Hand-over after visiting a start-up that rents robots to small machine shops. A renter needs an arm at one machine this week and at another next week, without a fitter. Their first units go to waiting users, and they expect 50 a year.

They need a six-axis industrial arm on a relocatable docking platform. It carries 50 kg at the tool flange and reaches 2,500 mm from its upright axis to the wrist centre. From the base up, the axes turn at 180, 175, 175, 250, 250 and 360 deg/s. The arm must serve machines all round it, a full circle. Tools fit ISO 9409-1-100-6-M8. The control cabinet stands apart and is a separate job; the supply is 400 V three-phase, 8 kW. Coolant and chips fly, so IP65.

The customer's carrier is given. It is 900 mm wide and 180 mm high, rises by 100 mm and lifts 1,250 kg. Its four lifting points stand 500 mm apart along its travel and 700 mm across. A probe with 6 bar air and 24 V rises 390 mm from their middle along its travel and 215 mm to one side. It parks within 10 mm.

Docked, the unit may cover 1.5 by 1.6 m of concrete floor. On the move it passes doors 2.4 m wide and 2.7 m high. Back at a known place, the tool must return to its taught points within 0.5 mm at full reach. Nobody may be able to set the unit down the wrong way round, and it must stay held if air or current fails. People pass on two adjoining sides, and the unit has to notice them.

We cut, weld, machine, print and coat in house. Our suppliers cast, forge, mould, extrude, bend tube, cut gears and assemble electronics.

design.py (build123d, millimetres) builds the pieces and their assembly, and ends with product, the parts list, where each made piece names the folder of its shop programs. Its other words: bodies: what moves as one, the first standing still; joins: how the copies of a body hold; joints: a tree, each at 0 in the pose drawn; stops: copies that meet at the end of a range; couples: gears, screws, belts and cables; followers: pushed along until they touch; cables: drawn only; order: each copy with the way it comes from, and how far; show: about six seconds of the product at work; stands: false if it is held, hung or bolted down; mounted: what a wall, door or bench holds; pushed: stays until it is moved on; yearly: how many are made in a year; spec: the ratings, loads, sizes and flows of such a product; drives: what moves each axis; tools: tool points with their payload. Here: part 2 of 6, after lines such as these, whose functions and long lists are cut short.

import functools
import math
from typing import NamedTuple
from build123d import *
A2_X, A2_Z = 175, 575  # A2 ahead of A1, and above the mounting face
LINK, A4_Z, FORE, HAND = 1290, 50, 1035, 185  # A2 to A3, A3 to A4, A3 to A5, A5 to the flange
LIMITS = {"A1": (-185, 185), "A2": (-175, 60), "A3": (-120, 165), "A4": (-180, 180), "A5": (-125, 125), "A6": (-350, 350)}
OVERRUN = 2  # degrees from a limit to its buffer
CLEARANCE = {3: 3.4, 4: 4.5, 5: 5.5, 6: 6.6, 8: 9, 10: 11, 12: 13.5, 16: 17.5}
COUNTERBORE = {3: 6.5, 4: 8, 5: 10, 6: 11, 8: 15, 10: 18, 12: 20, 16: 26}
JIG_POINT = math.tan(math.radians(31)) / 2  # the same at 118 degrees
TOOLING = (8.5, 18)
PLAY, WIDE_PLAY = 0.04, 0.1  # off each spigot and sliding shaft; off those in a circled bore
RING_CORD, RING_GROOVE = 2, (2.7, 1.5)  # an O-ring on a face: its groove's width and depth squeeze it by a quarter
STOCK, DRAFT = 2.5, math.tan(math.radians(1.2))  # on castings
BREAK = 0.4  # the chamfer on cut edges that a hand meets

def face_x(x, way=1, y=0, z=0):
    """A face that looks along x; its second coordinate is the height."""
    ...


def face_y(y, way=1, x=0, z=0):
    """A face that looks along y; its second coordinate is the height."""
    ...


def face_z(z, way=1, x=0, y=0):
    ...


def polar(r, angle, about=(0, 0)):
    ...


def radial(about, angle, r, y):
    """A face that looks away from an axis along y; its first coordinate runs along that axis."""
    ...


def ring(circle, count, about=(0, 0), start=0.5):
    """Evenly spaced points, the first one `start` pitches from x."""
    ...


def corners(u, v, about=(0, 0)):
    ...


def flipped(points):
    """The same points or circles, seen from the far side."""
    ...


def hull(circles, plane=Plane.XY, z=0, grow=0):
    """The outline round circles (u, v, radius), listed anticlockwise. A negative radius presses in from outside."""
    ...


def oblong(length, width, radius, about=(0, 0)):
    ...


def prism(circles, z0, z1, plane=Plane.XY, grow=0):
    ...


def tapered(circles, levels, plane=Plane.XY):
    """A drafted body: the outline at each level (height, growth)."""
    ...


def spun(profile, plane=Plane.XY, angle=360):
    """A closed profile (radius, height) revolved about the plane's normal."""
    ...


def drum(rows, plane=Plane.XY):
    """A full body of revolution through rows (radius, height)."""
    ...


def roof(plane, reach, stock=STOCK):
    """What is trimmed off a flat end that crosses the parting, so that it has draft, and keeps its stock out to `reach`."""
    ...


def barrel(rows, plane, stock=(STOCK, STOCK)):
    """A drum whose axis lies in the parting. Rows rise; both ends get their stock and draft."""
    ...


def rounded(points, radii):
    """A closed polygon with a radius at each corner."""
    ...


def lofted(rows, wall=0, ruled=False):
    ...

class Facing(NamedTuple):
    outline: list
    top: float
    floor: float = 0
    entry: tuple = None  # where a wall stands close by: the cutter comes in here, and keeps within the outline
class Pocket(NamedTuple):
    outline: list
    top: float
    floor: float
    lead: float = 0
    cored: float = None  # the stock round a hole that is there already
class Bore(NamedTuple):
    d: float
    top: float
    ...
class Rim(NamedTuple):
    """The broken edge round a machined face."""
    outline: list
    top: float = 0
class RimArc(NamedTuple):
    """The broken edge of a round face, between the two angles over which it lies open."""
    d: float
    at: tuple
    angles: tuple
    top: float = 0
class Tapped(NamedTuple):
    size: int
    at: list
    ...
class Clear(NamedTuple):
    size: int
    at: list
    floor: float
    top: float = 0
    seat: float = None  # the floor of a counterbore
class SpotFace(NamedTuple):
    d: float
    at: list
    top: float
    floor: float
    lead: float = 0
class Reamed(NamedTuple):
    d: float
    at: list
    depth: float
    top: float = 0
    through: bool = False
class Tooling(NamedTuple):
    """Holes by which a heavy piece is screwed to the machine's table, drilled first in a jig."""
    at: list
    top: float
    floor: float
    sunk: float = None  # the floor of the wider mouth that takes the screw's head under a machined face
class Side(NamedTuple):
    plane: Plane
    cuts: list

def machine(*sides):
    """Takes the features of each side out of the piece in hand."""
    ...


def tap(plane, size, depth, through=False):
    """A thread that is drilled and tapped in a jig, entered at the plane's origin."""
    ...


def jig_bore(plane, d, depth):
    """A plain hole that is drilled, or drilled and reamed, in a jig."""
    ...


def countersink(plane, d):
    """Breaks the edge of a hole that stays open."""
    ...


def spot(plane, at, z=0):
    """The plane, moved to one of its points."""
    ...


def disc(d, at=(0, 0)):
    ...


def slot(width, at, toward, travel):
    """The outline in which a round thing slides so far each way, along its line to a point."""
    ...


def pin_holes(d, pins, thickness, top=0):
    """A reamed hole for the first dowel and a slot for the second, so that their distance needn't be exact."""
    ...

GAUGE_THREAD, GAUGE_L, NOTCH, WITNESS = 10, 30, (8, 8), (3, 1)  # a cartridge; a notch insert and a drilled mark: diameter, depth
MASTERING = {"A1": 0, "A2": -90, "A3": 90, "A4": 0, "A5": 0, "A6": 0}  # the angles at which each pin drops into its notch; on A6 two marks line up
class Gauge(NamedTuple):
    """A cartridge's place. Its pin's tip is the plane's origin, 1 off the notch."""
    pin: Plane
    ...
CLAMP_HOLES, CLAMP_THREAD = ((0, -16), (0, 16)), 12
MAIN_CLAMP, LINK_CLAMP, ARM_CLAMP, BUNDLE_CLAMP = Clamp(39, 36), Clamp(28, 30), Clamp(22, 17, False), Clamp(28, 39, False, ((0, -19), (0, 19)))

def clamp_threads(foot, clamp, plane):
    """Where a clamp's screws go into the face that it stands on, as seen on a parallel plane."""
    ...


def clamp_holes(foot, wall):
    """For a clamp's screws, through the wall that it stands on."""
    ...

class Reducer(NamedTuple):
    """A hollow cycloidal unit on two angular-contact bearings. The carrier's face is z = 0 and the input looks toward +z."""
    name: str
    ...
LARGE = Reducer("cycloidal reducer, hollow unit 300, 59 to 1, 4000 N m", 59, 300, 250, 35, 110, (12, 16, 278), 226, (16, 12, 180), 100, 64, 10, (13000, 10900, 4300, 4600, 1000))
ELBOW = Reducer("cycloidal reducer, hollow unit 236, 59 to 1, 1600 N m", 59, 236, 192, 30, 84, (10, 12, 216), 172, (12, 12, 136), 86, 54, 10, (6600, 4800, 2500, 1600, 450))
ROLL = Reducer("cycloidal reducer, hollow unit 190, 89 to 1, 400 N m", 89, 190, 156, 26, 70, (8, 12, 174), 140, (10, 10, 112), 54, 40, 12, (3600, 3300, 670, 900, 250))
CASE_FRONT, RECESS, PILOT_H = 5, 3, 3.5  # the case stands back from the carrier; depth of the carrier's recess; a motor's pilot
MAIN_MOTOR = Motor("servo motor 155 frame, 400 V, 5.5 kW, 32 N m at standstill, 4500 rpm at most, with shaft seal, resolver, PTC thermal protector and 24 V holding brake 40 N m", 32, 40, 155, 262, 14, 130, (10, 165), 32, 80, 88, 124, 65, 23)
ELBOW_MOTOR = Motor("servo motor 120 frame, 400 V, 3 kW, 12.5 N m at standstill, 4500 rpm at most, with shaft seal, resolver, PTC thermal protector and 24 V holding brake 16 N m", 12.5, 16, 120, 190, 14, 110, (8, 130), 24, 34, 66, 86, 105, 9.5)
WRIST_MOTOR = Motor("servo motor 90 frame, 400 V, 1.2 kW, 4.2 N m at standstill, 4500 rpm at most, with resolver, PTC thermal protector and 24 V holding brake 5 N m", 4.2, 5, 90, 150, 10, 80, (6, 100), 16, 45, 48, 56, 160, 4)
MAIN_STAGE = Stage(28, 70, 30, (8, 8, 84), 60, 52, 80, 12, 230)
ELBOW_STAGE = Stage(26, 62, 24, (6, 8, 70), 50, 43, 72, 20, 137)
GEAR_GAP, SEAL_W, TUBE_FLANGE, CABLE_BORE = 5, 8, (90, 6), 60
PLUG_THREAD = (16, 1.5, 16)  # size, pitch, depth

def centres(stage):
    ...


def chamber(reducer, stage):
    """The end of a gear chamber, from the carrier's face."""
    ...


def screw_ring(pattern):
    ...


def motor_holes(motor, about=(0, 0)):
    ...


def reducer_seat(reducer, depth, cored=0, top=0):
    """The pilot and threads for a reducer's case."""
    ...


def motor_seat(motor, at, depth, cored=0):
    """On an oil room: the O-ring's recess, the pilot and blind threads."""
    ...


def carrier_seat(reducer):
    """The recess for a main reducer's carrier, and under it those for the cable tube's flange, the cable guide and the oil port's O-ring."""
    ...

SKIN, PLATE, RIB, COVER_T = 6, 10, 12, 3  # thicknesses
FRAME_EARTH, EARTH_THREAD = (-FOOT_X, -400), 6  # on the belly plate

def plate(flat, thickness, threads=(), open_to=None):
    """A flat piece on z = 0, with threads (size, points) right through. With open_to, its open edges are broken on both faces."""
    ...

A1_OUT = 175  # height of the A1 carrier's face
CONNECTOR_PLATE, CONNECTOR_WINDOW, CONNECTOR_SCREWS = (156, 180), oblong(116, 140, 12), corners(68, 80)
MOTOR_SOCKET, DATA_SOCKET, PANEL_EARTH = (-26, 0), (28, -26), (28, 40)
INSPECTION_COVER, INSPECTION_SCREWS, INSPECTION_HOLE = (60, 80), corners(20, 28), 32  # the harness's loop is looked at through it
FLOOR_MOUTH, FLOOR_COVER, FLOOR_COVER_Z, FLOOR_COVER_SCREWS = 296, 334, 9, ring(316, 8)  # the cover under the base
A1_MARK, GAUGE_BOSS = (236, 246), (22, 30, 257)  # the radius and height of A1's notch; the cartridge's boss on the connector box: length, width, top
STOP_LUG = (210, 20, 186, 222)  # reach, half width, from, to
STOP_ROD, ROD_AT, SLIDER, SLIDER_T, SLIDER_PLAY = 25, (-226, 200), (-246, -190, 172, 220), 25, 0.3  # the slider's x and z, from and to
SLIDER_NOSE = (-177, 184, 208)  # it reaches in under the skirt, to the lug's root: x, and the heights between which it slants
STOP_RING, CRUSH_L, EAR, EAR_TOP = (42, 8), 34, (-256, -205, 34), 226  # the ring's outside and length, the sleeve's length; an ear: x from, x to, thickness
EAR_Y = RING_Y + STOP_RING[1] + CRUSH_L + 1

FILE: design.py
def slider_flat():
    """About its rod. Its sole runs just over the base's track, which keeps it upright."""
    (x0, x1), (z0, z1) = (x - ROD_AT[0] for x in SLIDER[:2]), (z - ROD_AT[1] for z in (SLIDER[2] + SLIDER_PLAY, SLIDER[3]))
    nose, low, high = SLIDER_NOSE[0] - ROD_AT[0], *(z - ROD_AT[1] for z in SLIDER_NOSE[1:])
    with BuildSketch() as flat:
        add(Face(rounded([(x0, z0), (nose, z0), (nose, low), (x1, high), (x1, z1), (x0, z1)], [14, 3, 6, 6, 3, 8])))
        Circle(STOP_ROD / 2 + SLIDER_PLAY, mode=Mode.SUBTRACT)
    return flat.sketch


def make_stop_slider():
    return plate(slider_flat(), SLIDER_T)


def stop_rod_profile():
    r, end = (STOP_ROD - PLAY) / 2, EAR_Y + EAR[2] - 1.5
    return [(0, -end), (r - 1, -end), (r, 1 - end), (r, end - 1), (r - 1, end), (0, end)]


def make_stop_rod():
    return round_piece(stop_rod_profile())


def make_stop_ring():
    bore, r, length = (STOP_ROD - SQUEEZE) / 2, STOP_RING[0] / 2, STOP_RING[1]
    return round_piece([(bore, 0), (r - 3, 0), (r, 3), (r, length), (bore, length)])


def make_crush_sleeve():
    """Its wall folds between the three grooves."""
    bore, r = STOP_ROD / 2 + 0.1, STOP_RING[0] / 2
    grooves = [(radius, CRUSH_L * k / 4 + z) for k in (1, 2, 3) for radius, z in ((r, -2.5), (r - 4, -0.5), (r - 4, 0.5), (r, 2.5))]
    return round_piece([(bore, 0), (r, 0), *grooves, (r, CRUSH_L), (bore, CRUSH_L)])


def floor_cover_flat(mouth=0):
    with BuildSketch() as flat:
        Circle(FLOOR_COVER / 2)
        if mouth:
            Circle(mouth / 2, mode=Mode.SUBTRACT)
        with Locations(*FLOOR_COVER_SCREWS):
            Circle(CLEARANCE[6] / 2, mode=Mode.SUBTRACT)
    return flat.sketch


def make_floor_cover():
    return plate(floor_cover_flat(), COVER_T)


LID_R = 6
GASKET_T, GASKET_GAP = 1, 0.8  # rubber gaskets as cut and as squeezed
FOAM_T, FOAM_GAP = 2, 1.4  # the same in foam, under covers that are too light to squeeze rubber


def lid_flat(size, screws, size_of_screw, holes=(), window=None, corner=LID_R):
    with BuildSketch() as flat:
        RectangleRounded(*size, corner)
        if window:
            add(Face(hull(window)), mode=Mode.SUBTRACT)
        for d, points in ((CLEARANCE[size_of_screw], screws), *holes):
            with Locations(*points):
                Circle(d / 2, mode=Mode.SUBTRACT)
    return flat.sketch


DATA_PLUG = (20, 30, 40)  # panel hole, shell, length
POWER_FLANGE, POWER_WINDOW, POWER_SCREWS = (43, 140), oblong(35, 112, 2), corners(16, 65)  # heavy-duty housing, size 24B
POWER_EXIT = face_z(84, 1, 0, 30)


def connector_flat():
    window = [(MOTOR_SOCKET[0] + u, MOTOR_SOCKET[1] + v, r) for u, v, r in POWER_WINDOW]
    return lid_flat(CONNECTOR_PLATE, CONNECTOR_SCREWS, 6, [(DATA_PLUG[0] + 0.4, [DATA_SOCKET]), (CLEARANCE[EARTH_THREAD], [PANEL_EARTH])], window)


CONNECTOR_THREADS = [(4, [(MOTOR_SOCKET[0] + u, MOTOR_SOCKET[1] + v) for u, v in POWER_SCREWS])]


def inspection_flat():
    return lid_flat(INSPECTION_COVER, INSPECTION_SCREWS, 6)


def connector_gasket_flat():
    return lid_flat(CONNECTOR_PLATE, CONNECTOR_SCREWS, 6, window=CONNECTOR_WINDOW)


def inspection_gasket_flat():
    return lid_flat(INSPECTION_COVER, INSPECTION_SCREWS, 6, [(INSPECTION_HOLE, [(0, 0)])])


def make_gasket(flat):
    return plate(flat, GASKET_T)


def make_foam_gasket(flat):
    return plate(flat, FOAM_T)


def make_connector_plate():
    return plate(connector_flat(), COVER_T, CONNECTOR_THREADS)


def make_inspection_cover():
    return plate(inspection_flat(), COVER_T)


def ring_groove(thread):
    """Under a socket's flange, for an O-ring that is 2 wider than its thread."""
    (wide, deep), r = RING_GROOVE, thread / 2 + 1
    return [(r, 0), (r, deep), (r + wide, deep), (r + wide, 0)]


def make_motor_socket():
    """The bulkhead housing with its cable's hood latched on; its flange stands on z = 0."""
    with BuildPart() as socket:
        add(prism(oblong(*POWER_FLANGE, 4), 0, 4))
        add(tapered(oblong(POWER_FLANGE[0], 120, 5), [(4, 0), (52, 0), (64, -2)]))
        add(prism(POWER_WINDOW, -18, 0, grow=-0.5))
        add(drum([(19, -22), (19, -6), (16, 0)], POWER_EXIT))
        with Locations((0, 44, 26), (0, -44, 26)):  # locking levers
            Box(POWER_FLANGE[0] + 8, 14, 24)
        machine(Side(face_z(4), [Clear(4, POWER_SCREWS, -4)]))
    return socket.part


def socket_gasket_flat():
    return lid_flat(POWER_FLANGE, POWER_SCREWS, 4, window=POWER_WINDOW, corner=4)


def make_data_socket():
    """A round socket with its cable's plug in it; the panel's outside is z = 0."""
    hole, shell, length = DATA_PLUG
    with BuildPart() as socket:
        add(drum([(hole / 2, -18), (hole / 2, 0), *ring_groove(hole), (shell / 2, 0), (shell / 2, 4), (hole / 2, 4), (hole / 2, 10), (shell / 2 - 3, 10), (shell / 2 - 3, 24), (hole / 2 - 2, 28), (hole / 2 - 4, length)]))
    return socket.part


def make_data_socket_nut():
    with BuildPart() as nut:
        with BuildSketch():
            RegularPolygon(DATA_PLUG[1] / 2 - 2, 6, major_radius=False)
            Circle(DATA_PLUG[0] / 2, mode=Mode.SUBTRACT)
        extrude(amount=-6)
    return nut.part


# ---------------------------------------------------------------- rotating column
A2_OUT = -90  # y of the A2 carrier's face
A2_AT, SHOULDER_R, COLUMN_WALL = (A2_X, A2_Z), 150, 11
A1_MOTOR_AT = (-centres(MAIN_STAGE), 0)
A2_MOTOR_ANGLE = 148
A2_MOTOR_AT = polar(centres(MAIN_STAGE), A2_MOTOR_ANGLE, A2_AT)
A1_MOTOR_Z, PAD_Y = A1_OUT + MAIN_STAGE.motor_at, A2_OUT + MAIN_STAGE.motor_at
SKIRT_Z, TOWER_R = 182, 98  # the turntable's lower edge; the tower under the A1 motor
TURNTABLE = [(172, SKIRT_Z), (186, 208), (190, 272), (196, 276), (194, 330), (150, 342), (4, 354)]
NECK_LEVELS = [(-50, 0.5, -2), (0, 2, 0), (106, -1, -3), (132, -36, -6)]  # y, growth of the barrel, growth of the other corners
PAD_OUTLINE = [(138, 707, 12), (4, 707, 12), (-12, 560, 18), (-12, 385, 18), (98, 385, 18), (138, 573, 12)]
WINDOW = [(102, 522, 20), (25, 525, 20), (5, 430, 20), (50, 425, 20)]  # to the converter box
LUGS = [(122, -1, 188, 294), (-100, 1, 216, 286), (42, 1, 212, 290), (-100, -1, 216, 286)]  # x, side, reach, height
LUG_SIZE, LUG_HOLE_IN = (44, 46), 12
STOP_BAR = (115, 165, -119, 418)  # the bar that the A2 buffers meet: x from, x to, y of its end, top
BRACKET_SCREWS = [(116, 470), (-14, 545), (78, 388)]
OIL_PLUGS, OIL_PLUG_Y = [(205, 672), (212, 620), (A2_X, 452)], 130  # A2's filler, level plug and drain; their spot faces
OIL_BOSS_R, FEED_RIB_END = 17, (220, 720)  # inside, the filler's boss runs out to the barrel's wall, and feeds the A2 seat from its riser
A1_PLUG_AT, A1_PLUG_Z = (-95, 118), 352  # A1's filler
A1_CABLE_HOLE = (96, 424, 32)  # in the rear wall: y, z, diameter
TUBE_HOLE, PINION_HOLE = 66, 86  # cored
A2_THREAD_BOSS = (11, 32, 48)  # inside, round each thread of the A2 reducer: radius, and how far from the seat its taper begins and ends
COLUMN_CLAMP = Plane((4, NECK_LEVELS[0][0] + COLUMN_WALL, 385), (0, 0, 1), (0, 1, 0))
SKIRT_BOSS = (-100, 178, 238)  # x, reach, height
A1_NOTCH, NOTCH_BOSS = face_x(-A1_MARK[0], -1, 0, A1_MARK[1]), 24
LEDGE = (73, 205, 273)  # x, reach, height
LUG_THREADS, SKIRT_THREADS = corners(12, 11), [Plane(Rot(0, 0, angle) * face_x(186.5, 1, 0, 217).location) for angle in (37, 45)]  # for the transport brackets, and for a hose clip
EARTH_BOSS = face_y(PAD_Y, 1, 160, 538)
COLUMN_EARTHS = [face_y(NECK_LEVELS[0][0], -1, *at) for at in ((8, 480), (40, 448))]  # their studs stand inside, facing the window
A2_MARK = (145, 207, -104)  # angle, radius, y
A2_GAUGE = Gauge(radial(A2_AT, A2_MARK[0], A2_MARK[1] + 1, A2_MARK[2]), 35, 34)


def neck(wall=0):
    """Barrel and neck in one body, through its outlines at four widths."""
    outlines = []
    for k, (y, barrel_growth, growth) in enumerate(NECK_LEVELS):
        y += wall * {0: 1, len(NECK_LEVELS) - 1: -1}.get(k, 0)
        circles = [(*A2_AT, SHOULDER_R + barrel_growth), (-4, 692, 34 + growth), (-4, 325, 34 + growth), (108, 325, 34 + growth)]
        outlines.append(hull(circles, face_y(y, -1), grow=-wall))
    return Solid.make_loft(outlines, ruled=True)


@functools.cache
def column_casting():
    side, low = face_y(0, -1), A2_OUT + LARGE.seat - STOCK
    with BuildPart() as casting:
        add(drum([(168, SKIRT_Z - 10), *TURNTABLE]) - roof(face_z(SKIRT_Z, -1), 172))
        add(neck())
        add(drum([(SHOULDER_R - 0.5, 40), (SHOULDER_R - 1, -low)], spot(side, A2_AT)))
        add(tapered(PAD_OUTLINE, [(-100, 1), (-PAD_Y - STOCK, 0)], side))
        tower = face_z(0, 1, *A1_MOTOR_AT)
        add(drum([(56, 318), (TOWER_R, 378), (TOWER_R, A1_MOTOR_Z + 10)], tower) - roof(tower.offset(A1_MOTOR_Z), TOWER_R))
        for x, way, reach, z in LUGS:
            add(tapered(oblong(*LUG_SIZE, 6), [(120, 2), (reach, 0)], face_y(0, way, x, z)))
        x0, x1, end, top = STOP_BAR
        add(tapered(oblong(x1 - x0, top - 352, 6, ((x0 + x1) / 2, (top + 352) / 2)), [(0, 1.5), (-end, -1.5)], side))
        add(tapered([(128, 372, 6), (128, 320, 6), (150, 320, 6), (150, 372, 6)], [(0, 3), (90, 0)], side))
        add(tapered(oblong(36, 40, 6, (-A1_PLUG_AT[0], A1_PLUG_Z - 19)), [(50, 1.5), (A1_PLUG_AT[1] + 18, 0)], face_y(0)))
        reach, half, foot, head = STOP_LUG
        for way in (1, -1):
            add(tapered(oblong(42, head - foot, 4, (way * (21 - reach), (foot + head) / 2)), [(0, half * DRAFT), (half, 0)], face_y(0, way)))
            add(tapered(oblong(60, NOTCH_BOSS, 4, (way * (A1_MARK[0] - 30), A1_MARK[1])), [(0, 0), (NOTCH_BOSS / 2, -0.3)], face_y(0, way)))
        add(tapered(oblong(30, 10, 3), [(120, 2), (LEDGE[1], 0)], face_y(0, 1, *LEDGE[::2])))
        add(drum([(10, -10), (8, STOCK)], EARTH_BOSS))
        add(tapered(oblong(26, 30, 6), [(120, 1.5), (SKIRT_BOSS[1], 0)], face_y(0, 1, *SKIRT_BOSS[::2])))
        add(drum([(16.5, 40), (15, 14 - A2_MARK[2])], spot(side, polar(A2_MARK[1] + 19, A2_MARK[0], A2_AT))))
    return casting.part


@functools.cache
def column_rooms():
    """The oil room of A1, that of A2, and the dry room for the harness."""
    a1_end, a2_end = A1_OUT + chamber(LARGE, MAIN_STAGE), A2_OUT + chamber(LARGE, MAIN_STAGE)
    a1_seat, a2_seat, cored = A1_OUT + LARGE.seat, A2_OUT + LARGE.seat, LARGE.pilot / 2 - STOCK
    a2, motor, wall = face_y(0, 1, *A2_AT), face_y(0, 1, *A2_MOTOR_AT), MAIN_STAGE.wall
    recess = LARGE.flange / 2 + 2 - STOCK
    with BuildPart() as first:
        add(drum([(recess, SKIRT_Z - 12), (recess, a1_seat - STOCK), (cored, a1_seat - STOCK), (cored, a1_seat + 36), (168, a1_seat + 36), (173, a1_seat + 41), (173, a1_end - 5), (168, a1_end)]))
        add(drum([(PINION_HOLE / 2, a1_end - 20), (PINION_HOLE / 2, A1_MOTOR_Z + 12)], face_z(0, 1, *A1_MOTOR_AT)))
    with BuildPart() as second:
        add(drum([(cored, a2_seat - 12), (cored, a2_seat + 32), (128, a2_seat + 40), (128, a2_end - 3), (125, a2_end)], a2))
        add(drum([(PINION_HOLE / 2, a2_end - 42), (PINION_HOLE / 2, PAD_Y + 12)], motor))
    with BuildPart() as dry:
        add(neck(COLUMN_WALL).split(face_z(a1_end + 16), Keep.TOP))
        add(drum([(SHOULDER_R - 7, -70), (SHOULDER_R - 7, a2_end + wall)], a2), mode=Mode.SUBTRACT)
        boss, begins, ends = A2_THREAD_BOSS
        for at in screw_ring(LARGE.case_screws):
            add(drum([(boss, -70), (boss, a2_seat + begins), (boss / 4, a2_seat + ends)], spot(a2, at)), mode=Mode.SUBTRACT)
        add(drum([(PINION_HOLE / 2 + 11, a2_end - 53), (PINION_HOLE / 2 + 11, 96), (94, 113), (94, PAD_Y)], motor), mode=Mode.SUBTRACT)
        add(prism([(*at, OIL_BOSS_R) for at in (OIL_PLUGS[0], FEED_RIB_END)], -PAD_Y, -a2_end, face_y(0, -1)), mode=Mode.SUBTRACT)
        for at in OIL_PLUGS[1:]:
            add(drum([(OIL_BOSS_R, a2_end), (OIL_BOSS_R, PAD_Y)], face_y(0, 1, *at)), mode=Mode.SUBTRACT)
        add(drum([(TUBE_HOLE / 2, a2_end - 2), (TUBE_HOLE / 2, a2_end + wall + 5)], a2))
        add(drum([(TUBE_HOLE / 2, a1_end - 2), (TUBE_HOLE / 2, a1_end + 17), (24, a1_end + 34)]))
        add(prism(WINDOW, -PAD_Y - 12, -100, face_y(0, -1)))
    return first.part, second.part, dry.part


def column_sides():
    seal = lambda depth: Bore(MAIN_STAGE.seal, depth + 1, depth - SEAL_W - 0.5, lead=1.5, cored=TUBE_HOLE)
    depth, recess = LARGE.seat - chamber(LARGE, MAIN_STAGE), A1_OUT + LARGE.seat - SKIRT_Z
    lugs, earth = [(x, way * (reach - LUG_HOLE_IN)) for x, way, reach, _ in LUGS], [(-EARTH_BOSS.origin.X, EARTH_BOSS.origin.Z)]
    under = Side(face_z(A1_OUT + LARGE.seat, -1), [Bore(356, recess + 7, recess, cored=LARGE.flange - 2), Bore(LARGE.flange + 4, recess, 0, cored=LARGE.pilot - 6), *reducer_seat(LARGE, 37, LARGE.pilot - 6), seal(depth)])
    top = Side(face_z(A1_MOTOR_Z), [Tooling(lugs, 322 - A1_MOTOR_Z, 258 - A1_MOTOR_Z), Facing(oblong(230, 250, 32, (-156, 0)), 6, entry=(-270, 0)), *motor_seat(MAIN_MOTOR, A1_MOTOR_AT, 19, cored=PINION_HOLE),
                                    RimArc(2 * TOWER_R, A1_MOTOR_AT, (58, 302)), SpotFace(24, [A1_PLUG_AT], A1_PLUG_Z + 3 - A1_MOTOR_Z, A1_PLUG_Z - A1_MOTOR_Z)])
    inner = Side(face_y(A2_OUT + LARGE.seat, -1, *A2_AT), [Bore(LARGE.flange + 2, STOCK + 0.5, 0, cored=LARGE.pilot - 6), *reducer_seat(LARGE, 38, LARGE.pilot - 6), seal(depth)])
    plug_seats = [SpotFace(24, flipped(at), OIL_PLUG_Y + 3 - PAD_Y, OIL_PLUG_Y - PAD_Y, lead) for at, lead in ((OIL_PLUGS[:1], 0), (OIL_PLUGS[1:], 1 + BREAK))]
    outer = Side(face_y(PAD_Y), [Pocket(flipped([(u, v, r + 2) for u, v, r in PAD_OUTLINE]), STOCK + 0.5, 0), *motor_seat(MAIN_MOTOR, flipped([A2_MOTOR_AT])[0], 19, cored=PINION_HOLE), Tapped(8, flipped(BRACKET_SCREWS), 12),
                                 Rim(flipped(PAD_OUTLINE)), *plug_seats, SpotFace(24, earth, STOCK + 0.5, 0), Tapped(EARTH_THREAD, earth, 10)])
    return under, top, inner, outer


def plug_planes():
    return [face_y(OIL_PLUG_Y, 1, *at) for at in OIL_PLUGS] + [face_z(A1_PLUG_Z, 1, *A1_PLUG_AT)]


def column_threads():
    """Each plug's seat, with the length of the drilling that goes on to the oil."""
    return list(zip(plug_planes(), (76, 76, 78, 32)))


def column_small_threads():
    lugs = [spot(face_y(way * reach, way, x, z), at) for x, way, reach, z in LUGS if x < 0 for at in LUG_THREADS]
    return [A2_GAUGE.thread(), *((plane, 6, 10, False) for plane in lugs + SKIRT_THREADS), *((plane, EARTH_THREAD, COLUMN_WALL, True) for plane in COLUMN_EARTHS)]


def column_mouths():
    """The lugs' holes, above and below, and the small threads."""
    holes = [(face_z(z + end * LUG_SIZE[1] / 2, end, x, way * (reach - LUG_HOLE_IN)).offset(0.2), TOOLING[0]) for x, way, reach, z in LUGS for end in (1, -1)]
    return holes + [(plane, size) for plane, size, *_ in column_small_threads()[1:]]


def a1_cable_plane():
    return face_x(-36, -1, *A1_CABLE_HOLE[:2])


def column_holes():
    return [(a1_cable_plane().offset(4), A1_CABLE_HOLE[2], 20), *clamp_holes(COLUMN_CLAMP, COLUMN_WALL)]


def plug_hole(plane, thread, length):
    size, pitch, depth = thread
    drill = size - pitch
    add(spun([(0, -length - JIG_POINT * drill), (drill / 2, -length), (drill / 2, -depth), (size / 2, -depth), (size / 2, 1), (0, 1)], plane), mode=Mode.SUBTRACT)


def make_rotating_column():
    with BuildPart() as column:
        add(column_casting())
        for room in column_rooms():
            add(room, mode=Mode.SUBTRACT)
        machine(*column_sides())
        for plane, length in column_threads():
            plug_hole(plane, PLUG_THREAD, length)
        for hole in [*column_holes(), (A1_NOTCH, *NOTCH)]:
            jig_bore(*hole)
        for thread in column_small_threads():
            tap(*thread)
        for mouth in column_mouths():
            countersink(*mouth)
    return column.part


# the resolver converter on the column's side
BRACKET_T = 6
BRACKET_OUTLINE = [(124, 546, 10), (-20, 548, 10), (-58, 402, 10), (38, 364, 10), (86, 380, 10), (126, 466, 10)]
CONVERTER = face_y(PAD_Y + BRACKET_T + 2 * GASKET_GAP, 1, 18, 447).location * Rot(0, 0, 22)
BOX, BOX_WALL, BOX_FLOOR, LID_T = (100, 125, 84), 5, 6, 2
BOX_SCREWS, LID_SCREWS, BOX_ENTRY = corners(33, 30), corners(44, 56.5), ((0, 0), 44)
# The board lies face up. The cables rise through its middle and arch over into their sockets, so that each is plugged in sight.
BOARD, BOARD_R, BOARD_WINDOW, BOARD_HOLES, BOARD_HOLE, BOARD_Z = (84, 110, 1.6), 12, 38, corners(34, 47), 3.2, BOX_FLOOR + 12
CONVERTER_SOCKETS = [(32, 35), (-32, 21), (-32, -7), (-32, -35), (32, -21), (32, 7), (0, 48.5)]  # six resolvers and the data line
GAUGE_SOCKET, PLUG_TOP = (-14, -49), BOARD_Z + 12
GROMMET_AT, GROMMET = (62, 524), 32  # the motors' plugs pass through the grommets' holes
TWIN_CABLES = [(-4.5, 15), (8.5, 6)]  # a main motor's two cables in their grommet: offset and diameter
BRACKET = face_y(PAD_Y + GASKET_GAP).location
SERVICE_SOCKET, SERVICE_THREAD, SERVICE_L = face_x(-BOX[0] / 2, -1, 0, 40), 16, 7
BRACKET_CLAMP = Plane(face_y(PAD_Y + GASKET_GAP, -1, 60, 474).location * Rot(0, 0, 41))  # on the bracket's back, pointing at A2
BRACKET_EARTH = (108, 526)


def on_bracket(points):
    return [tuple((BRACKET.inverse() * CONVERTER * Pos(*p)).position)[:2] for p in points]


def bracket_flat():
    with BuildSketch() as flat:
        add(Face(hull(flipped(BRACKET_OUTLINE))))
        for d, points in ((CLEARANCE[8], flipped(BRACKET_SCREWS)), (GROMMET, flipped([GROMMET_AT])), (BOX_ENTRY[1], on_bracket([BOX_ENTRY[0]]))):
            with Locations(*points):
                Circle(d / 2, mode=Mode.SUBTRACT)
    return flat.sketch


BRACKET_THREADS = [(5, on_bracket(BOX_SCREWS)), (6, clamp_threads(BRACKET_CLAMP, BUNDLE_CLAMP, Plane(BRACKET))), (EARTH_THREAD, flipped([BRACKET_EARTH]))]


def make_converter_bracket():
    return plate(bracket_flat(), BRACKET_T, BRACKET_THREADS)


def bracket_gasket_flat():
    with BuildSketch() as flat:
        add(Face(hull(flipped(BRACKET_OUTLINE))))
        add(Face(hull(flipped(PAD_OUTLINE))), mode=Mode.INTERSECT)
        add(Face(hull(flipped(WINDOW))), mode=Mode.SUBTRACT)
        with Locations(*flipped(BRACKET_SCREWS)):
            Circle(CLEARANCE[8] / 2, mode=Mode.SUBTRACT)
    return flat.sketch


BOX_OUTLINE, BOX_ROOM, BOX_DEPTH = oblong(*BOX[:2], LID_R), oblong(BOX[0] - 2 * BOX_WALL, BOX[1] - 2 * BOX_WALL, 14), BOX_FLOOR - BOX[2]
BOX_SIDE = Side(face_z(BOX[2]), [Pocket(BOX_ROOM, 0, BOX_DEPTH), Tapped(4, LID_SCREWS, 9)])
BOX_BACK = Side(face_z(0, -1), [Bore(BOX_ENTRY[1], 0, -BOX_FLOOR - 0.5, BOX_ENTRY[0]), Clear(5, BOX_SCREWS, -BOX_FLOOR), Tapped(3, BOARD_HOLES, BOX_FLOOR, through=True)])


def make_converter_box():
    with BuildPart() as box:
        add(prism(BOX_OUTLINE, 0, BOX[2]))
        machine(BOX_SIDE, BOX_BACK)
        tap(SERVICE_SOCKET, SERVICE_THREAD, BOX_WALL, True)
    return box.part


def converter_lid_flat():
    return lid_flat(BOX[:2], LID_SCREWS, 4)


def box_gasket_flat():
    return lid_flat(BOX[:2], BOX_SCREWS, 5, [(BOX_ENTRY[1], [BOX_ENTRY[0]])])


def lid_gasket_flat():
    return lid_flat(BOX[:2], LID_SCREWS, 4, window=BOX_ROOM)


def make_converter_lid():
    return plate(converter_lid_flat(), LID_T)


def make_converter_board():
    with BuildSketch() as flat:
        RectangleRounded(*BOARD[:2], BOARD_R)
        Circle(BOARD_WINDOW / 2, mode=Mode.SUBTRACT)
        with Locations(*BOARD_HOLES):
            Circle(BOARD_HOLE / 2, mode=Mode.SUBTRACT)
    return plate(flat.sketch, BOARD[2])


def make_board_standoff():
    with BuildPart() as standoff:
        with BuildSketch():
            RegularPolygon(2.75, 6, major_radius=False)
        extrude(amount=BOARD_Z - BOX_FLOOR)
        add(drum([(1.5, -6), (1.5, 0)]))
        add(drum([(1.5, BOARD_Z - BOX_FLOOR - 8), (1.5, BOARD_Z - BOX_FLOOR)]), mode=Mode.SUBTRACT)
    return standoff.part


def make_service_socket():
    with BuildPart() as socket:
        add(drum([(8, -SERVICE_L), (8, 0), *ring_groove(SERVICE_THREAD), (20, 0), (20, 4), (16, 4), (16, 18), (13, 21)]))
    return socket.part


SQUEEZE = 0.4  # a rubber bush is so much larger than its hole, and smaller than its cable


def make_grommet(hole, panel, bores):
    """It has a lip on each side of a panel that lies on z = 0. Bores are (place, diameter of what they hold)."""
    r = (hole + SQUEEZE) / 2
    with BuildPart() as grommet:
        add(drum([(r, -3), (r + 1.5, -1), (r + 1.5, 0), (r, 0), (r, panel), (r + 3.5, panel), (r + 2.5, panel + 3)]))
        for at, d in bores:
            with Locations(at):
                Cylinder((d - SQUEEZE) / 2, 4 * panel, mode=Mode.SUBTRACT)
    return grommet.part


def box_entries():
    """Each resolver's cable enters a quarter turn short of its socket, which gives its arch room. The data line is in the middle."""
    return [(at, 6) for at in ring(26, 6, start=-0.5)] + [((0, 0), 8)]


# ---------------------------------------------------------------- link arm, about A2
A3_OUT = -228  # y of the A3 carrier's face
LINK_WALL = 9
LINK_ROWS = [  # x, y outside, y inside, z front, z back, lean outside, lean inside, corner
    (0, -180, -102, -146, 146, 6, 6, 14), (100, -244, -118, -138, 142, 10, 8, 14), (215, -294, -152, -118, 130, 12, 11, 14),
    (350, -330, -184, -102, 120, 13, 12, 14), (510, -352, -204, -92, 113, 14, 12, 14), (680, -357, -213, -88, 108, 14, 12, 14),
    (850, -351, -218, -86, 103, 14, 12, 14), (1010, -340, -222, -86, 99, 12, 11, 14), (1150, -327, -229, -94, 100, 9, 8, 14),
    (LINK, -314, -234, -107, 107, 5, 5, 14)]


class Hub(NamedTuple):
    reducer: Reducer
    x: float
    inner: float  # y of the face toward the reducer
    outer: float  # y of the face under the cap
    radius: float
    floor: float  # thickness under the screws' heads
    mouth: float
    cap: float


SHOULDER_HUB = Hub(LARGE, 0, A2_OUT + RECESS, -186, 150, 27, 212, 246)
ELBOW_HUB = Hub(ELBOW, LINK, A3_OUT + RECESS, -330, 112, 21, 162, 196)
BUFFER, BUFFER_PLATE, BUFFER_HOLES = (48, 34, 25), 5, [(0, -9), (0, 9)]  # a block on a steel plate
BUFFER_H = BUFFER[2]
STOP_R, STOP_Y, RIB_R = 180, -107, 204  # the A2 buffers on the hub's rib
STOP_BLOCK = (145, -181, 25, -161)  # the A3 buffers: radius, y, half width of their block, y of its top
A2_NOTCH = radial((0, 0), A2_MARK[0] + MASTERING["A2"], *A2_MARK[1:])
CASE_BARREL = ELBOW.flange / 2
A3_GAUGE = Gauge(radial((LINK, 0), 180, CASE_BARREL + 1, STOP_BLOCK[1]), 54, 54)  # through the buffers' block
LINK_HATCH_X = 540  # a hand hole in the outer wall, at the harness clamp and the earth stud
LINK_HATCH_AT, LINK_HATCH, LINK_WINDOW = face_y(-358, -1, LINK_HATCH_X), slot(108, (0, 0), (1, 0), 20), slot(80, (0, 0), (1, 0), 20)
LINK_HATCH_SCREWS = [polar(47, angle, centre) for centre, ahead in zip(LINK_HATCH, (0, 180)) for angle in (ahead - 75, ahead, ahead + 75)]
LINK_CLAMP_AT, LINK_CLAMP_WALL = face_z(100, -1, LINK_HATCH_X, -280), 16  # on a pad in the back wall
LINK_CLAMP_SEAT = (13, 1.5)  # the spot faces under its screws: diameter, depth
LINK_EARTH = face_y(-226, -1, LINK_HATCH_X)
LINK_PADS = [(450, -318), (570, -328)]  # tapped bosses on the front face
LINK_PAD_Z = -102
LINK_PAD_BOSS = (20, 23)  # inside, it keeps the lower pad's thread blind: diameter, height over the pad's face

def cap_holes(hub):
    return [polar((hub.mouth + hub.cap) / 4, angle) for angle in (70, 145, 215, 290)]


def a2_buffer_planes():
    """The ends of the rib: each buffer meets one side of the column's bar."""
    planes = []
    for angle, x, way, lean in ((LIMITS["A2"][1] + OVERRUN, STOP_BAR[1], -1, 0), (LIMITS["A2"][0] - OVERRUN, STOP_BAR[0], 1, 5)):
        x -= A2_X
        planes.append(Plane(Rot(0, -angle, 0) * Pos(x - way * BUFFER_H, STOP_Y, -math.sqrt(STOP_R**2 - x**2)) * Rot(0, 90 * way + lean, 0)))
    return planes


def a3_buffer_planes():
    return [face_z(way * STOP_BLOCK[2], way, LINK - STOP_BLOCK[0], STOP_BLOCK[1]) for way in (1, -1)]


@functools.cache
def link_casting():
    low, high = SHOULDER_HUB, ELBOW_HUB
    with BuildPart() as casting:
        add(lofted(LINK_ROWS))
        add(barrel([(130, low.outer), (143, -170), (low.radius, -148), (low.radius, low.inner)], face_y(0)))
        add(barrel([(103, high.outer), (high.radius, -304), (high.radius, high.inner)], face_y(0, 1, LINK)))
        rib = barrel([(RIB_R, STOP_Y - 34), (RIB_R, STOP_Y + 18)], face_y(0), (0, 0))
        for end in a2_buffer_planes():
            rib = rib.split(end, Keep.BOTTOM)
        add(rib)
        radius, y, half, top = STOP_BLOCK
        for way in (1, -1):
            add(tapered(oblong(50, top + 236, 6, (0, way * (top - 236) / 2)), [(0, 1.5), (half, 0)], face_z(0, way, LINK - radius - 2)))
        for x, y in LINK_PADS:
            add(drum([(20, -70), (15, LINK_PAD_Z)], face_z(0, 1, x, y)))
        add(tapered(oblong(22, 54, 10), [(0, 4), (-LINK_CLAMP_WALL, 0)], LINK_CLAMP_AT))
        add(prism(LINK_HATCH, -20, 10, LINK_HATCH_AT, grow=1) - roof(LINK_HATCH_AT, LINK_HATCH[0][2] + 1))
    return casting.part


@functools.cache
def link_room():
    low, high = SHOULDER_HUB, ELBOW_HUB
    with BuildPart() as room:
        add(lofted(LINK_ROWS, LINK_WALL))
        add(drum([(low.cap / 2 + 14, low.outer + 16), (low.cap / 2 + 14, -330)], face_y(0)), mode=Mode.SUBTRACT)
        add(drum([(low.cap / 2 + 6, low.inner + 5), (low.cap / 2 + 6, -122.5)], face_y(0)), mode=Mode.SUBTRACT)
        add(drum([(high.radius - 10, high.outer + 18), (high.radius - 10, -360)], face_y(0, 1, LINK)), mode=Mode.SUBTRACT)
        add(drum([(high.radius - 14, high.inner), (high.radius - 14, high.inner - 29)], face_y(0, 1, LINK)), mode=Mode.SUBTRACT)
        for hub in (low, high):
            floor, r = hub.inner - RECESS - hub.floor - STOCK, hub.radius - 17
            add(drum([(CABLE_BORE / 2, hub.inner + 50), (CABLE_BORE / 2, floor), (r - 6, floor), (r, floor - 6), (r, hub.outer + 30), (hub.mouth / 2, hub.outer + 14), (hub.mouth / 2, hub.outer - 20)], face_y(0, 1, hub.x)))
        add(drum([(low.cap / 2 + 3, low.outer - STOCK + 0.5), (low.cap / 2 + 3, -300)], face_y(0)))
        add(tapered(oblong(22, 54, 4), [(0, 0), (-10, 4)], LINK_CLAMP_AT), mode=Mode.SUBTRACT)
        add(drum([(14, -16), (10, 0)], LINK_EARTH), mode=Mode.SUBTRACT)
        boss, height = LINK_PAD_BOSS
        add(drum([(boss, 0), (boss / 2, height)], face_z(LINK_PAD_Z, 1, *LINK_PADS[0])), mode=Mode.SUBTRACT)
        add(prism(LINK_HATCH, -22, 0, LINK_HATCH_AT, grow=2), mode=Mode.SUBTRACT)  # the rim gives back the section that the hole takes
        add(prism(LINK_WINDOW, -30, 12, LINK_HATCH_AT))
    return room.part


def link_sides():
    low, high = SHOULDER_HUB, ELBOW_HUB
    sides = []
    for hub in (low, high):
        size = hub.reducer.carrier_screws[0]
        seat = hub.outer - (hub.inner - RECESS - hub.floor)
        rim = [RimArc(2 * hub.radius, (0, 0), (-145, 105))] if hub is low else []
        sides.append(Side(face_y(hub.inner, 1, hub.x), [Bore(2 * hub.radius + 2, 8, 0, cored=CABLE_BORE), *rim, *carrier_seat(hub.reducer)]))
        face = Bore(hub.cap + 6, 8, 0, cored=hub.mouth) if hub is low else Bore(2 * hub.radius - 10, 8, 0, cored=hub.mouth)
        sides.append(Side(face_y(hub.outer, -1, hub.x), [face, Tapped(6, cap_holes(hub), 10), SpotFace(COUNTERBORE[size], screw_ring(hub.reducer.carrier_screws), seat + STOCK + 3, seat)]))
    return sides


LINK_HATCH_SIDE = Side(LINK_HATCH_AT, [Pocket([(u, v, r + 3) for u, v, r in LINK_HATCH], STOCK + 1.5, 0, cored=17), Rim([(u, v, r + 1) for u, v, r in LINK_HATCH]), Tapped(4, LINK_HATCH_SCREWS, 8)])
LINK_CLAMP_SIDE = Side(Plane(LINK_CLAMP_AT.location * Rot(180, 0, 0)).offset(LINK_CLAMP_WALL), [SpotFace(LINK_CLAMP_SEAT[0], list(CLAMP_HOLES), 1, -LINK_CLAMP_SEAT[1])])


def link_holes():
    """For the carriers' screws."""
    return [Side(face_y(hub.inner - RECESS, 1, hub.x), [Clear(hub.reducer.carrier_screws[0], screw_ring(hub.reducer.carrier_screws), -hub.floor)]) for hub in (SHOULDER_HUB, ELBOW_HUB)]


def link_threads():
    pads = [(face_z(LINK_PAD_Z, -1, x, y), 8, 12, False) for x, y in LINK_PADS]
    return [*pads, *((spot(plane, at), 6, 13, False) for plane in a2_buffer_planes() + a3_buffer_planes() for at in BUFFER_HOLES), A3_GAUGE.thread(), (LINK_EARTH, EARTH_THREAD, 10, False)]


def make_link_arm():
    with BuildPart() as link:
        add(link_casting())
        add(link_room(), mode=Mode.SUBTRACT)
        machine(*link_sides(), *link_holes(), LINK_HATCH_SIDE, LINK_CLAMP_SIDE)
        for thread in link_threads():
            tap(*thread)
        for hole in [*clamp_holes(LINK_CLAMP_AT, LINK_CLAMP_WALL), (A2_NOTCH, *NOTCH)]:
            jig_bore(*hole)
    return link.part


def link_hatch_flat(window=None):
    with BuildSketch() as flat:
        add(Face(hull(LINK_HATCH)))
        if window:
            add(Face(hull(window)), mode=Mode.SUBTRACT)
        with Locations(*LINK_HATCH_SCREWS):
            Circle(CLEARANCE[4] / 2, mode=Mode.SUBTRACT)
    return flat.sketch


def make_link_hatch_cover():
    return plate(link_hatch_flat(), LID_T)


def cap_profile(hub):
    r, spigot = hub.cap / 2, hub.mouth / 2 - 3
    return [(0, 18), (spigot - 12, 18), (spigot - 8, 14), (spigot - 8, 0), (r, 0), (r, 12), (r - 12, 24), (0, 24)]


def cap_side(hub):
    return Side(face_z(24), [Clear(6, cap_holes(hub), -24, 0, -16)])


def hub_cap(hub):
    with BuildPart() as cap:
        add(spun(cap_profile(hub)))
        machine(cap_side(hub))
    return cap.part


def cap_gasket_flat(hub):
    with BuildSketch() as flat:
        Circle(hub.cap / 2)
        Circle(hub.mouth / 2, mode=Mode.SUBTRACT)
        with Locations(*cap_holes(hub)):
            Circle(CLEARANCE[6] / 2, mode=Mode.SUBTRACT)
    return flat.sketch


def make_shoulder_cap():
    return hub_cap(SHOULDER_HUB)


def make_elbow_cap():
    return hub_cap(ELBOW_HUB)


# ---------------------------------------------------------------- arm housing, about the A4 line over A3
A3_AT, A4_OUT, REAR_X = (0, -A4_Z), 345, -225  # the A4 carrier's face; the joint with the rear cover
ARM_WALL, CASE_Y, CASE_T = 9, -132, 16  # the face for the gear case, and its flange
ARM_SECTION = (-126, 136, -166, 96, 4, 18, 30)
ARM_ROWS = [(REAR_X - 10, *ARM_SECTION), (10, *ARM_SECTION), (146, -126, 100, -142, 90, 4, 12, 34), (186, -70, 70, -68, 68, 4, 4, 40)]
A4_SEAT = A4_OUT - ROLL.seat
ARM_NOSE = [(70, 60), (107, 128), (107, 160), (103, 166), (96, A4_SEAT)]
LOAD_PADS, LOAD_PAD, LOAD_PAD_Z = (190, -55), (30, 140), 118  # bars for a supplementary load
A3_MOTOR_ANGLE = 200
A3_MOTOR_AT = polar(centres(ELBOW_STAGE), A3_MOTOR_ANGLE, A3_AT)
A3_MOTOR_Y, A3_SEAT = A3_OUT + ELBOW_STAGE.motor_at, A3_OUT + ELBOW.seat
CASE_OUTLINE = [(122, 62, 22), (-180, 64, 22), (-180, -140, 22), (20, -140, 22), (122, -116, 22)]
CASE_BOSS = [(*A3_AT, 92), *((*p, 14) for p in corners(47, 47, A3_MOTOR_AT)[1:])]
CASE_SCREWS = [(-185, -140), (-185, -70), (-185, 0), (-185, 68), (-122, 68), (-62, 70), (98, 70), (130, -84), (114, -120)]
CASE_PINS, CASE_PIN = [(-185, -105), (132, -58)], 10
REAR_OUTLINE = [(96, 66, 22), (-93, 66, 22), (-92, -136, 22), (89, -136, 22)]  # the motor plate: y, z, radius
REAR_OPENING = [(78, 48, 20), (-76, 48, 20), (-76, -119, 20), (74, -119, 20)]
REAR_SCREWS = [(60, 78), (-60, 78), (-105, -34), (-60, -148), (60, -148), (104, -34)]
REAR_PINS, REAR_PIN = [(0, 78), (0, -148)], 8
NOSE_PLUG = face_z(104, 1, A4_OUT - ROLL.length - ROLL.stub / 2)  # over the set screw of the A4 drive tube
BREATHER = face_z(ARM_SECTION[2], -1, 0, -88)
NOSE_SCREWS, NOSE_SCREW_X = (14, -4, -22), 148  # they close the threads for a tool's hose clips: angles from the left side
HATCH_X, HATCH_Z, HATCH, HATCH_WINDOW = 35, 99, (126, 166), oblong(100, 140, 14)  # over the A3 motor's plugs and the harness
HATCH_SCREWS, HATCH_AT = corners(56, 76) + [(-56.5, 0), (56.5, 0)], face_z(HATCH_Z, 1, HATCH_X)
GAUGE_PAD_Y, GAUGE_SCREWS, GAUGE_X, GAUGE_BRACKET_T = -100, [(296, 7), (296, -7)], 353, 6  # A4's cartridge reaches over the forearm on a bracket
GAUGE_PAD, GAUGE_PAD_X, GAUGE_PINS, GAUGE_PIN, GAUGE_PIN_DEPTH = (54, 32), 289, [(309, 0), (269, 0)], 6, 8  # two dowels keep that datum
A4_NOTCH = face_y(-89.5, -1, GAUGE_X)
ARM_CLAMP_AT, CASE_CLAMP = face_y(A3_MOTOR_Y, 1, -45), face_y(A3_MOTOR_Y, 1, 55, -A4_Z)  # on the gear case: for the wrist's leads, and for the whole bundle
# The A3 motor comes out through the side, under a cover that lies flush in the lower facet
FACET, HATCH_RECESS = math.degrees(math.atan2(ARM_SECTION[5], -ARM_SECTION[2])), LID_T + FOAM_GAP
MOTOR_HATCH_AT = Plane(Pos(0, ARM_SECTION[1], 0) * Rot(-FACET, 0, 0) * face_y(-HATCH_RECESS, 1, -86, -88).location)
MOTOR_HATCH, MOTOR_WINDOW, MOTOR_HATCH_SCREWS = (184, 148), oblong(161, 126, 10), corners(86, 36) + corners(50, 68.5)


def arm_threads():
    nose = [Plane(Rot(angle, 0, 0) * face_y(ARM_NOSE[1][0], 1, NOSE_SCREW_X).location) for angle in NOSE_SCREWS]
    return [(BREATHER, 8, 16, True), *((plane, 6, 12, False) for plane in nose)]


@functools.cache
def arm_casting():
    with BuildPart() as casting:
        add(lofted(ARM_ROWS, ruled=True) - roof(face_x(REAR_X, -1), 166))
        add(barrel(ARM_NOSE, face_x(0)))
        add(prism(CASE_OUTLINE, 100, -CASE_Y + 10, face_y(0, -1)) - roof(face_y(CASE_Y, -1), 162))
        for x in LOAD_PADS:
            add(tapered(oblong(*LOAD_PAD, 6, (x, 0)), [(40, 2), (LOAD_PAD_Z + STOCK, 0)]))
        add(drum([(20, -14), (15, 0)], NOSE_PLUG))
        add(tapered(oblong(*HATCH, LID_R), [(-18, 2), (STOCK, 1)], HATCH_AT))
        u, v, r = oblong(*MOTOR_HATCH, LID_R)[0]
        add(prism([(u + 0.4, 36 - v, r), (-u - 0.4, 36 - v, r), (0.4 - u, -v, r), (u - 0.4, -v, r)], -16, STOCK, MOTOR_HATCH_AT))  # the sill under the motor's hatch
        for way in (1, -1):
            add(tapered(oblong(GAUGE_PAD[0], 30, 5, (GAUGE_PAD_X, way * (GAUGE_PAD_Y + 12))), [(0, 0.5), (GAUGE_PAD[1] / 2, 0)], face_z(0, way)))
    return casting.part


@functools.cache
def arm_room():
    cored = ROLL.pilot / 2 - STOCK
    rows = [(REAR_X + 28, -113, *ARM_SECTION[1:]), (8, -113, *ARM_SECTION[1:]), (136, -113, *ARM_ROWS[2][2:])]
    with BuildPart() as room:
        add(lofted(rows, ARM_WALL, ruled=True))
        add(prism(REAR_OPENING, REAR_X - 12, REAR_X + 32, face_x(0)))
        add(drum([(70, 100), (78, 140), (92, 175), (86, A4_SEAT - 38), (cored, A4_SEAT - 28), (cored, A4_SEAT + 12)], face_x(0)))
        add(prism(CASE_BOSS, 80, -CASE_Y + 12, face_y(0, -1), grow=2.5))
        add(prism(HATCH_WINDOW, -30, 12, HATCH_AT))
        add(prism(oblong(*MOTOR_HATCH, LID_R), -13, 0, MOTOR_HATCH_AT, grow=4), mode=Mode.SUBTRACT)
        add(prism(MOTOR_WINDOW, -28, 14, Plane(Pos(MOTOR_HATCH_AT.origin) * face_y(0).location)))
    return room.part


def arm_sides():
    pad = CASE_Y - GAUGE_PAD_Y
    side = Side(face_y(CASE_Y, -1), [Pocket([(u, v, r + 6) for u, v, r in CASE_OUTLINE], 7, 0), Rim(CASE_OUTLINE), Tapped(10, CASE_SCREWS, 20), Reamed(CASE_PIN, CASE_PINS, 14),
                                     Pocket(oblong(GAUGE_PAD[0] + 4, GAUGE_PAD[1] + 4, 6.5, (GAUGE_PAD_X, 0)), pad + 4, pad), Rim(oblong(GAUGE_PAD[0] + 2, GAUGE_PAD[1], 1, (GAUGE_PAD_X, 0)), pad),
                                     Tapped(6, GAUGE_SCREWS, 12, pad), Reamed(GAUGE_PIN, GAUGE_PINS, GAUGE_PIN_DEPTH, pad)])
    top = Side(face_z(LOAD_PAD_Z), [*(Facing(oblong(LOAD_PAD[0] + 4, LOAD_PAD[1] + 4, 6, (x, 0)), 3) for x in LOAD_PADS), *(Rim(oblong(*LOAD_PAD, 6, (x, 0))) for x in LOAD_PADS),
                                    Tapped(8, [(x, y) for x in LOAD_PADS for y in (-50, 50)], 14, lead=BREAK)])
    hatch = Side(HATCH_AT, [Pocket(oblong(HATCH[0] + 5, HATCH[1] + 5, 8), STOCK + 0.5, 0, cored=16), Rim(oblong(HATCH[0] + 2, HATCH[1] + 2, LID_R + 1)), Tapped(4, HATCH_SCREWS, 8)])
    front = Side(face_x(A4_SEAT), [Facing(disc(196), 6), Rim(disc(2 * ARM_NOSE[-1][0])), *reducer_seat(ROLL, 37, ROLL.pilot - 6)])
    rear = Side(face_x(REAR_X, -1), [Facing(oblong(270, 270, 20, (-5, -35)), 7), Tapped(8, flipped(REAR_SCREWS), 16), Reamed(REAR_PIN, REAR_PINS, 12)])
    return side, top, hatch, front, rear


MOTOR_HATCH_SIDE = Side(MOTOR_HATCH_AT, [Pocket(oblong(MOTOR_HATCH[0] + 1, MOTOR_HATCH[1] + 1, LID_R + 0.5), HATCH_RECESS + 0.5, 0, 0.5 + BREAK, cored=13), Tapped(4, MOTOR_HATCH_SCREWS, 8)])


def make_arm_housing():
    with BuildPart() as housing:
        add(arm_casting())
        add(arm_room(), mode=Mode.SUBTRACT)
        machine(*arm_sides(), MOTOR_HATCH_SIDE)
        for thread in arm_threads():
            tap(*thread)
        tap(NOSE_PLUG, PLUG_THREAD[0], 20, True)
    return housing.part


def hatch_flat(window=None):
    return lid_flat(HATCH, HATCH_SCREWS, 4, window=window)


def make_hatch_cover():
    return plate(hatch_flat(), LID_T)


def motor_hatch_flat(window=None):
    return lid_flat(MOTOR_HATCH, MOTOR_HATCH_SCREWS, 4, window=window)


def make_motor_hatch_cover():
    return plate(motor_hatch_flat(), LID_T)


def gauge_bracket_flat():
    with BuildSketch() as flat:
        add(Face(hull([(GAUGE_X, 0, 11), (*GAUGE_SCREWS[0], 8), (*GAUGE_PINS[1], 8), (*GAUGE_SCREWS[1], 8)])))
        with Locations(*GAUGE_SCREWS):
            Circle(CLEARANCE[6] / 2, mode=Mode.SUBTRACT)
    return flat.sketch


GAUGE_BRACKET_THREADS = [(GAUGE_THREAD, [(GAUGE_X, 0)])]
GAUGE_BRACKET_SIDE = Side(face_z(GAUGE_BRACKET_T), pin_holes(GAUGE_PIN, GAUGE_PINS, GAUGE_BRACKET_T))


def make_gauge_bracket():
    with BuildPart() as bracket:
        add(plate(gauge_bracket_flat(), GAUGE_BRACKET_T, GAUGE_BRACKET_THREADS))
        machine(GAUGE_BRACKET_SIDE)
    return bracket.part


CASE_PINION_HOLE = 76
A3_NOTCH = radial(A3_AT, 180 + MASTERING["A3"], CASE_BARREL, STOP_BLOCK[1])


def case_lug():
    """The wedge between the two places at which the link's buffers stop it."""
    low, high = 180 + LIMITS["A3"][1] + OVERRUN - 360, 180 + LIMITS["A3"][0] - OVERRUN
    off, reach = STOP_BLOCK[2] + BUFFER_H, STOP_BLOCK[0] + BUFFER[0] / 2 - 1
    along = lambda angle, side, distance: polar(off, angle + 90 * side, polar(distance, angle, A3_AT))
    return [along(low, 1, 85), along(low, 1, reach), along(high, -1, reach), along(high, -1, 85)]


def case_barrel():
    with BuildSketch() as outline:
        with Locations(A3_AT):
            Circle(CASE_BARREL)
        Polygon(*case_lug(), align=None)
        roots = [v for v in outline.vertices() if abs(math.dist((v.X, v.Y), A3_AT) - CASE_BARREL) < 0.01 and v.Y > A3_AT[1] + 1]
        fillet(roots, 11)
    return outline.sketch


def case_sides():
    gears, motor = A3_SEAT - A3_OUT - chamber(ELBOW, ELBOW_STAGE), flipped([A3_MOTOR_AT])[0]
    pilot = ELBOW.length - ELBOW.seat + 3
    outer = Side(face_y(A3_SEAT, -1, *A3_AT), [*reducer_seat(ELBOW, pilot), Bore(168, -pilot, gears), Bore(ELBOW_STAGE.seal, gears, gears - SEAL_W - 0.5, lead=1.5)])
    flange = Side(face_y(CASE_Y - CASE_T, -1), [Rim(CASE_FLANGE), Clear(10, CASE_SCREWS, -CASE_T)])
    inner = Side(face_y(A3_MOTOR_Y), [*motor_seat(ELBOW_MOTOR, motor, 13), Bore(CASE_PINION_HOLE, -PILOT_H - 0.5, A3_SEAT + pilot - 1 - A3_MOTOR_Y, motor),
                                      Bore(ELBOW_STAGE.tube + 6, 0, -ELBOW_STAGE.wall, A3_AT), *pin_holes(CASE_PIN, flipped(CASE_PINS), CASE_T, CASE_Y - A3_MOTOR_Y),
                                      Tapped(6, [at for clamp in ((ARM_CLAMP_AT, ARM_CLAMP), (CASE_CLAMP, BUNDLE_CLAMP)) for at in clamp_threads(*clamp, face_y(0))], 13),
                                      Rim(flipped(CASE_FLANGE), CASE_Y - A3_MOTOR_Y)])
    return outer, flange, inner


CASE_FLANGE = [(136, 62, 24), *CASE_OUTLINE[1:3], (-12, -148, 22), (12, -148, 22), (136, -114, 24), (156, -39, 24)]  # it reaches out under barrel and lug
CASE_PLUG_THREAD, CASE_PLUGS = (8, 1, 11), [(face_z(z, way, 0, CASE_Y - CASE_T / 2), length) for z, way, length in ((86, 1, 56), (-170, -1, 40))]  # A3's filler and drain


def make_gear_case():
    side = face_y(0, -1)
    with BuildPart() as case:
        add(prism(CASE_FLANGE, -CASE_Y, CASE_T - CASE_Y, side))
        add(prism(CASE_BOSS, -A3_MOTOR_Y, -CASE_Y, side))
        extrude(side.offset(CASE_T - CASE_Y) * case_barrel(), CASE_Y - CASE_T - A3_SEAT, dir=side.z_dir)
        chamfer(case.faces().sort_by(Axis.Y)[0].edges(), BREAK)
        machine(*case_sides())
        for plane, length in CASE_PLUGS:
            plug_hole(plane, CASE_PLUG_THREAD, length)
        jig_bore(A3_NOTCH, *NOTCH)
    return case.part


def make_breather():
    with BuildPart() as breather:
        add(drum([(4, -9), (4, 0), (9, 0), (9, 18), (6, 20), (6, 30)]))
    return breather.part


# the wrist motors and their belts, all
PLATE_T, SPACER_L, SPACER_BORE, SPACER_SPIGOT, SPACER_SPIGOT_H = 12, 58, 50, 60, 4
PULLEY_TEETH, BELT_PITCH, BELT_W, PULLEY_W = 40, 5, 15, 19
PITCH_R = PULLEY_TEETH * BELT_PITCH / 2 / math.pi
REAR_BELT = 105  # between the axes of a 410 belt
MOTOR_SLIDE, SLIDE_SCREW = 0.8, 5  # to tension its belt, a motor slides so far each way in its seat and on screws one size under its holes
MOTOR_Z = -math.sqrt(REAR_BELT**2 - 50**2)
A4_MOTOR_AT, A5_MOTOR_AT = (-50, MOTOR_Z), (50, MOTOR_Z)
MOTOR_X = REAR_X - PLATE_T
A5_PULLEY_X, A4_PULLEY_X = REAR_X + 3, REAR_X + 24
STAY_L, STAYS, STAY_PLATE_T = 46, [(53, 26), (0, 53), (-53, 26)], 12
STAY_D, STAY_SPIGOT, STAY_THREAD = 14, (10, 4), 16  # a stay's spigots centre the plates on each other
STAY_OUTLINE = [*((*at, 10) for at in STAYS), (0, 0, 35)]
CABLE_WINDOW_AT, CABLE_WINDOW = (-76, -4), 34
A4_BEARING = (40, 52, 7)
A4_FLOAT, FLOAT_GRIP = 0.5, 0.01  # the reducer locates the A4 tube; this bearing is pressed flush into a K7 seat, and slides ahead as the housing warms
A4_SEAT_DEPTH = A4_BEARING[2] + A4_FLOAT
COVER_SCREW_X, COVER_SCREW_Z, COVER_THREAD = REAR_X - 7, (-18, -51, -84), (4, 19)


def cover_screw_planes():
    """Three screws in each side of the rear cover go into the motor plate's edge."""
    y0, y1, z0, _, lean0, lean1, _ = ARM_SECTION
    return [face_y(y - way * (lean * z / z0 + 1), way, COVER_SCREW_X, z) for way, y, lean in ((1, y1, lean1), (-1, y0, lean0)) for z in COVER_SCREW_Z]


def plate_edge_planes():
    """Where those screws enter the plate."""
    planes = []
    for plane in cover_screw_planes():
        way, z = round(plane.z_dir.Y), plane.origin.Z
        top, low = (REAR_OUTLINE[0], REAR_OUTLINE[3]) if way > 0 else REAR_OUTLINE[1:3]
        planes.append(face_y(top[0] + (low[0] - top[0]) * (z - top[1]) / (low[1] - top[1]) + way * top[2], way, plane.origin.X, z))
    return planes


def stay_seats(places, thickness):
    return [Reamed(STAY_SPIGOT[0], places, STAY_SPIGOT[1] + 1), Clear(6, places, -thickness)]


MOTOR_PLATE_FRONT = Side(face_x(REAR_X), stay_seats(STAYS, PLATE_T))


def motor_plate_side():
    motors = flipped([A4_MOTOR_AT, A5_MOTOR_AT])
    return Side(face_x(MOTOR_X, -1), [
        *(Pocket(slot(WRIST_MOTOR.pilot, at, (0, 0), MOTOR_SLIDE), 0, -PLATE_T - 0.3, 0.5) for at in motors), Bore(SPACER_SPIGOT, 0, -PLATE_T - 0.3, lead=0.5),
        Pocket(disc(CABLE_WINDOW, *flipped([CABLE_WINDOW_AT])), 0, -PLATE_T - 0.3), Tapped(SLIDE_SCREW, [p for at in motors for p in motor_holes(WRIST_MOTOR, at)], PLATE_T, through=True),
        Tapped(WRIST_MOTOR.screws[0], motor_holes(WRIST_MOTOR), PLATE_T, through=True), Clear(8, flipped(REAR_SCREWS), -PLATE_T), *pin_holes(REAR_PIN, REAR_PINS, PLATE_T)])


def make_motor_plate():
    with BuildPart() as piece:
        add(prism(REAR_OUTLINE, MOTOR_X, REAR_X, face_x(0)))
        machine(motor_plate_side(), MOTOR_PLATE_FRONT)
        for plane in plate_edge_planes():
            tap(plane, *COVER_THREAD)
    return piece.part


SPACER_OUTLINE = oblong(WRIST_MOTOR.frame, WRIST_MOTOR.frame, 8)
SPACER_SIDE = Side(face_z(SPACER_L), [Bore(WRIST_MOTOR.pilot, 0, -PILOT_H - 0.5, lead=0.5), Bore(SPACER_BORE, -PILOT_H - 0.5, -SPACER_L - SPACER_SPIGOT_H - 0.5), Clear(WRIST_MOTOR.screws[0], motor_holes(WRIST_MOTOR), -SPACER_L)])


SPACER_WINDOW, SPACER_WINDOW_D = face_y(WRIST_MOTOR.frame / 2, 1, 0, 23), 8  # for the key to the coupling's set screw


def make_motor_spacer():
    with BuildPart() as spacer:
        add(prism(SPACER_OUTLINE, 0, SPACER_L))
        add(drum([((SPACER_SPIGOT - PLAY) / 2, -SPACER_SPIGOT_H), ((SPACER_SPIGOT - PLAY) / 2, 0)]))
        machine(SPACER_SIDE)
        add(drum([(SPACER_WINDOW_D / 2, -WRIST_MOTOR.frame / 2), (SPACER_WINDOW_D / 2, 0)], SPACER_WINDOW), mode=Mode.SUBTRACT)
    return spacer.part
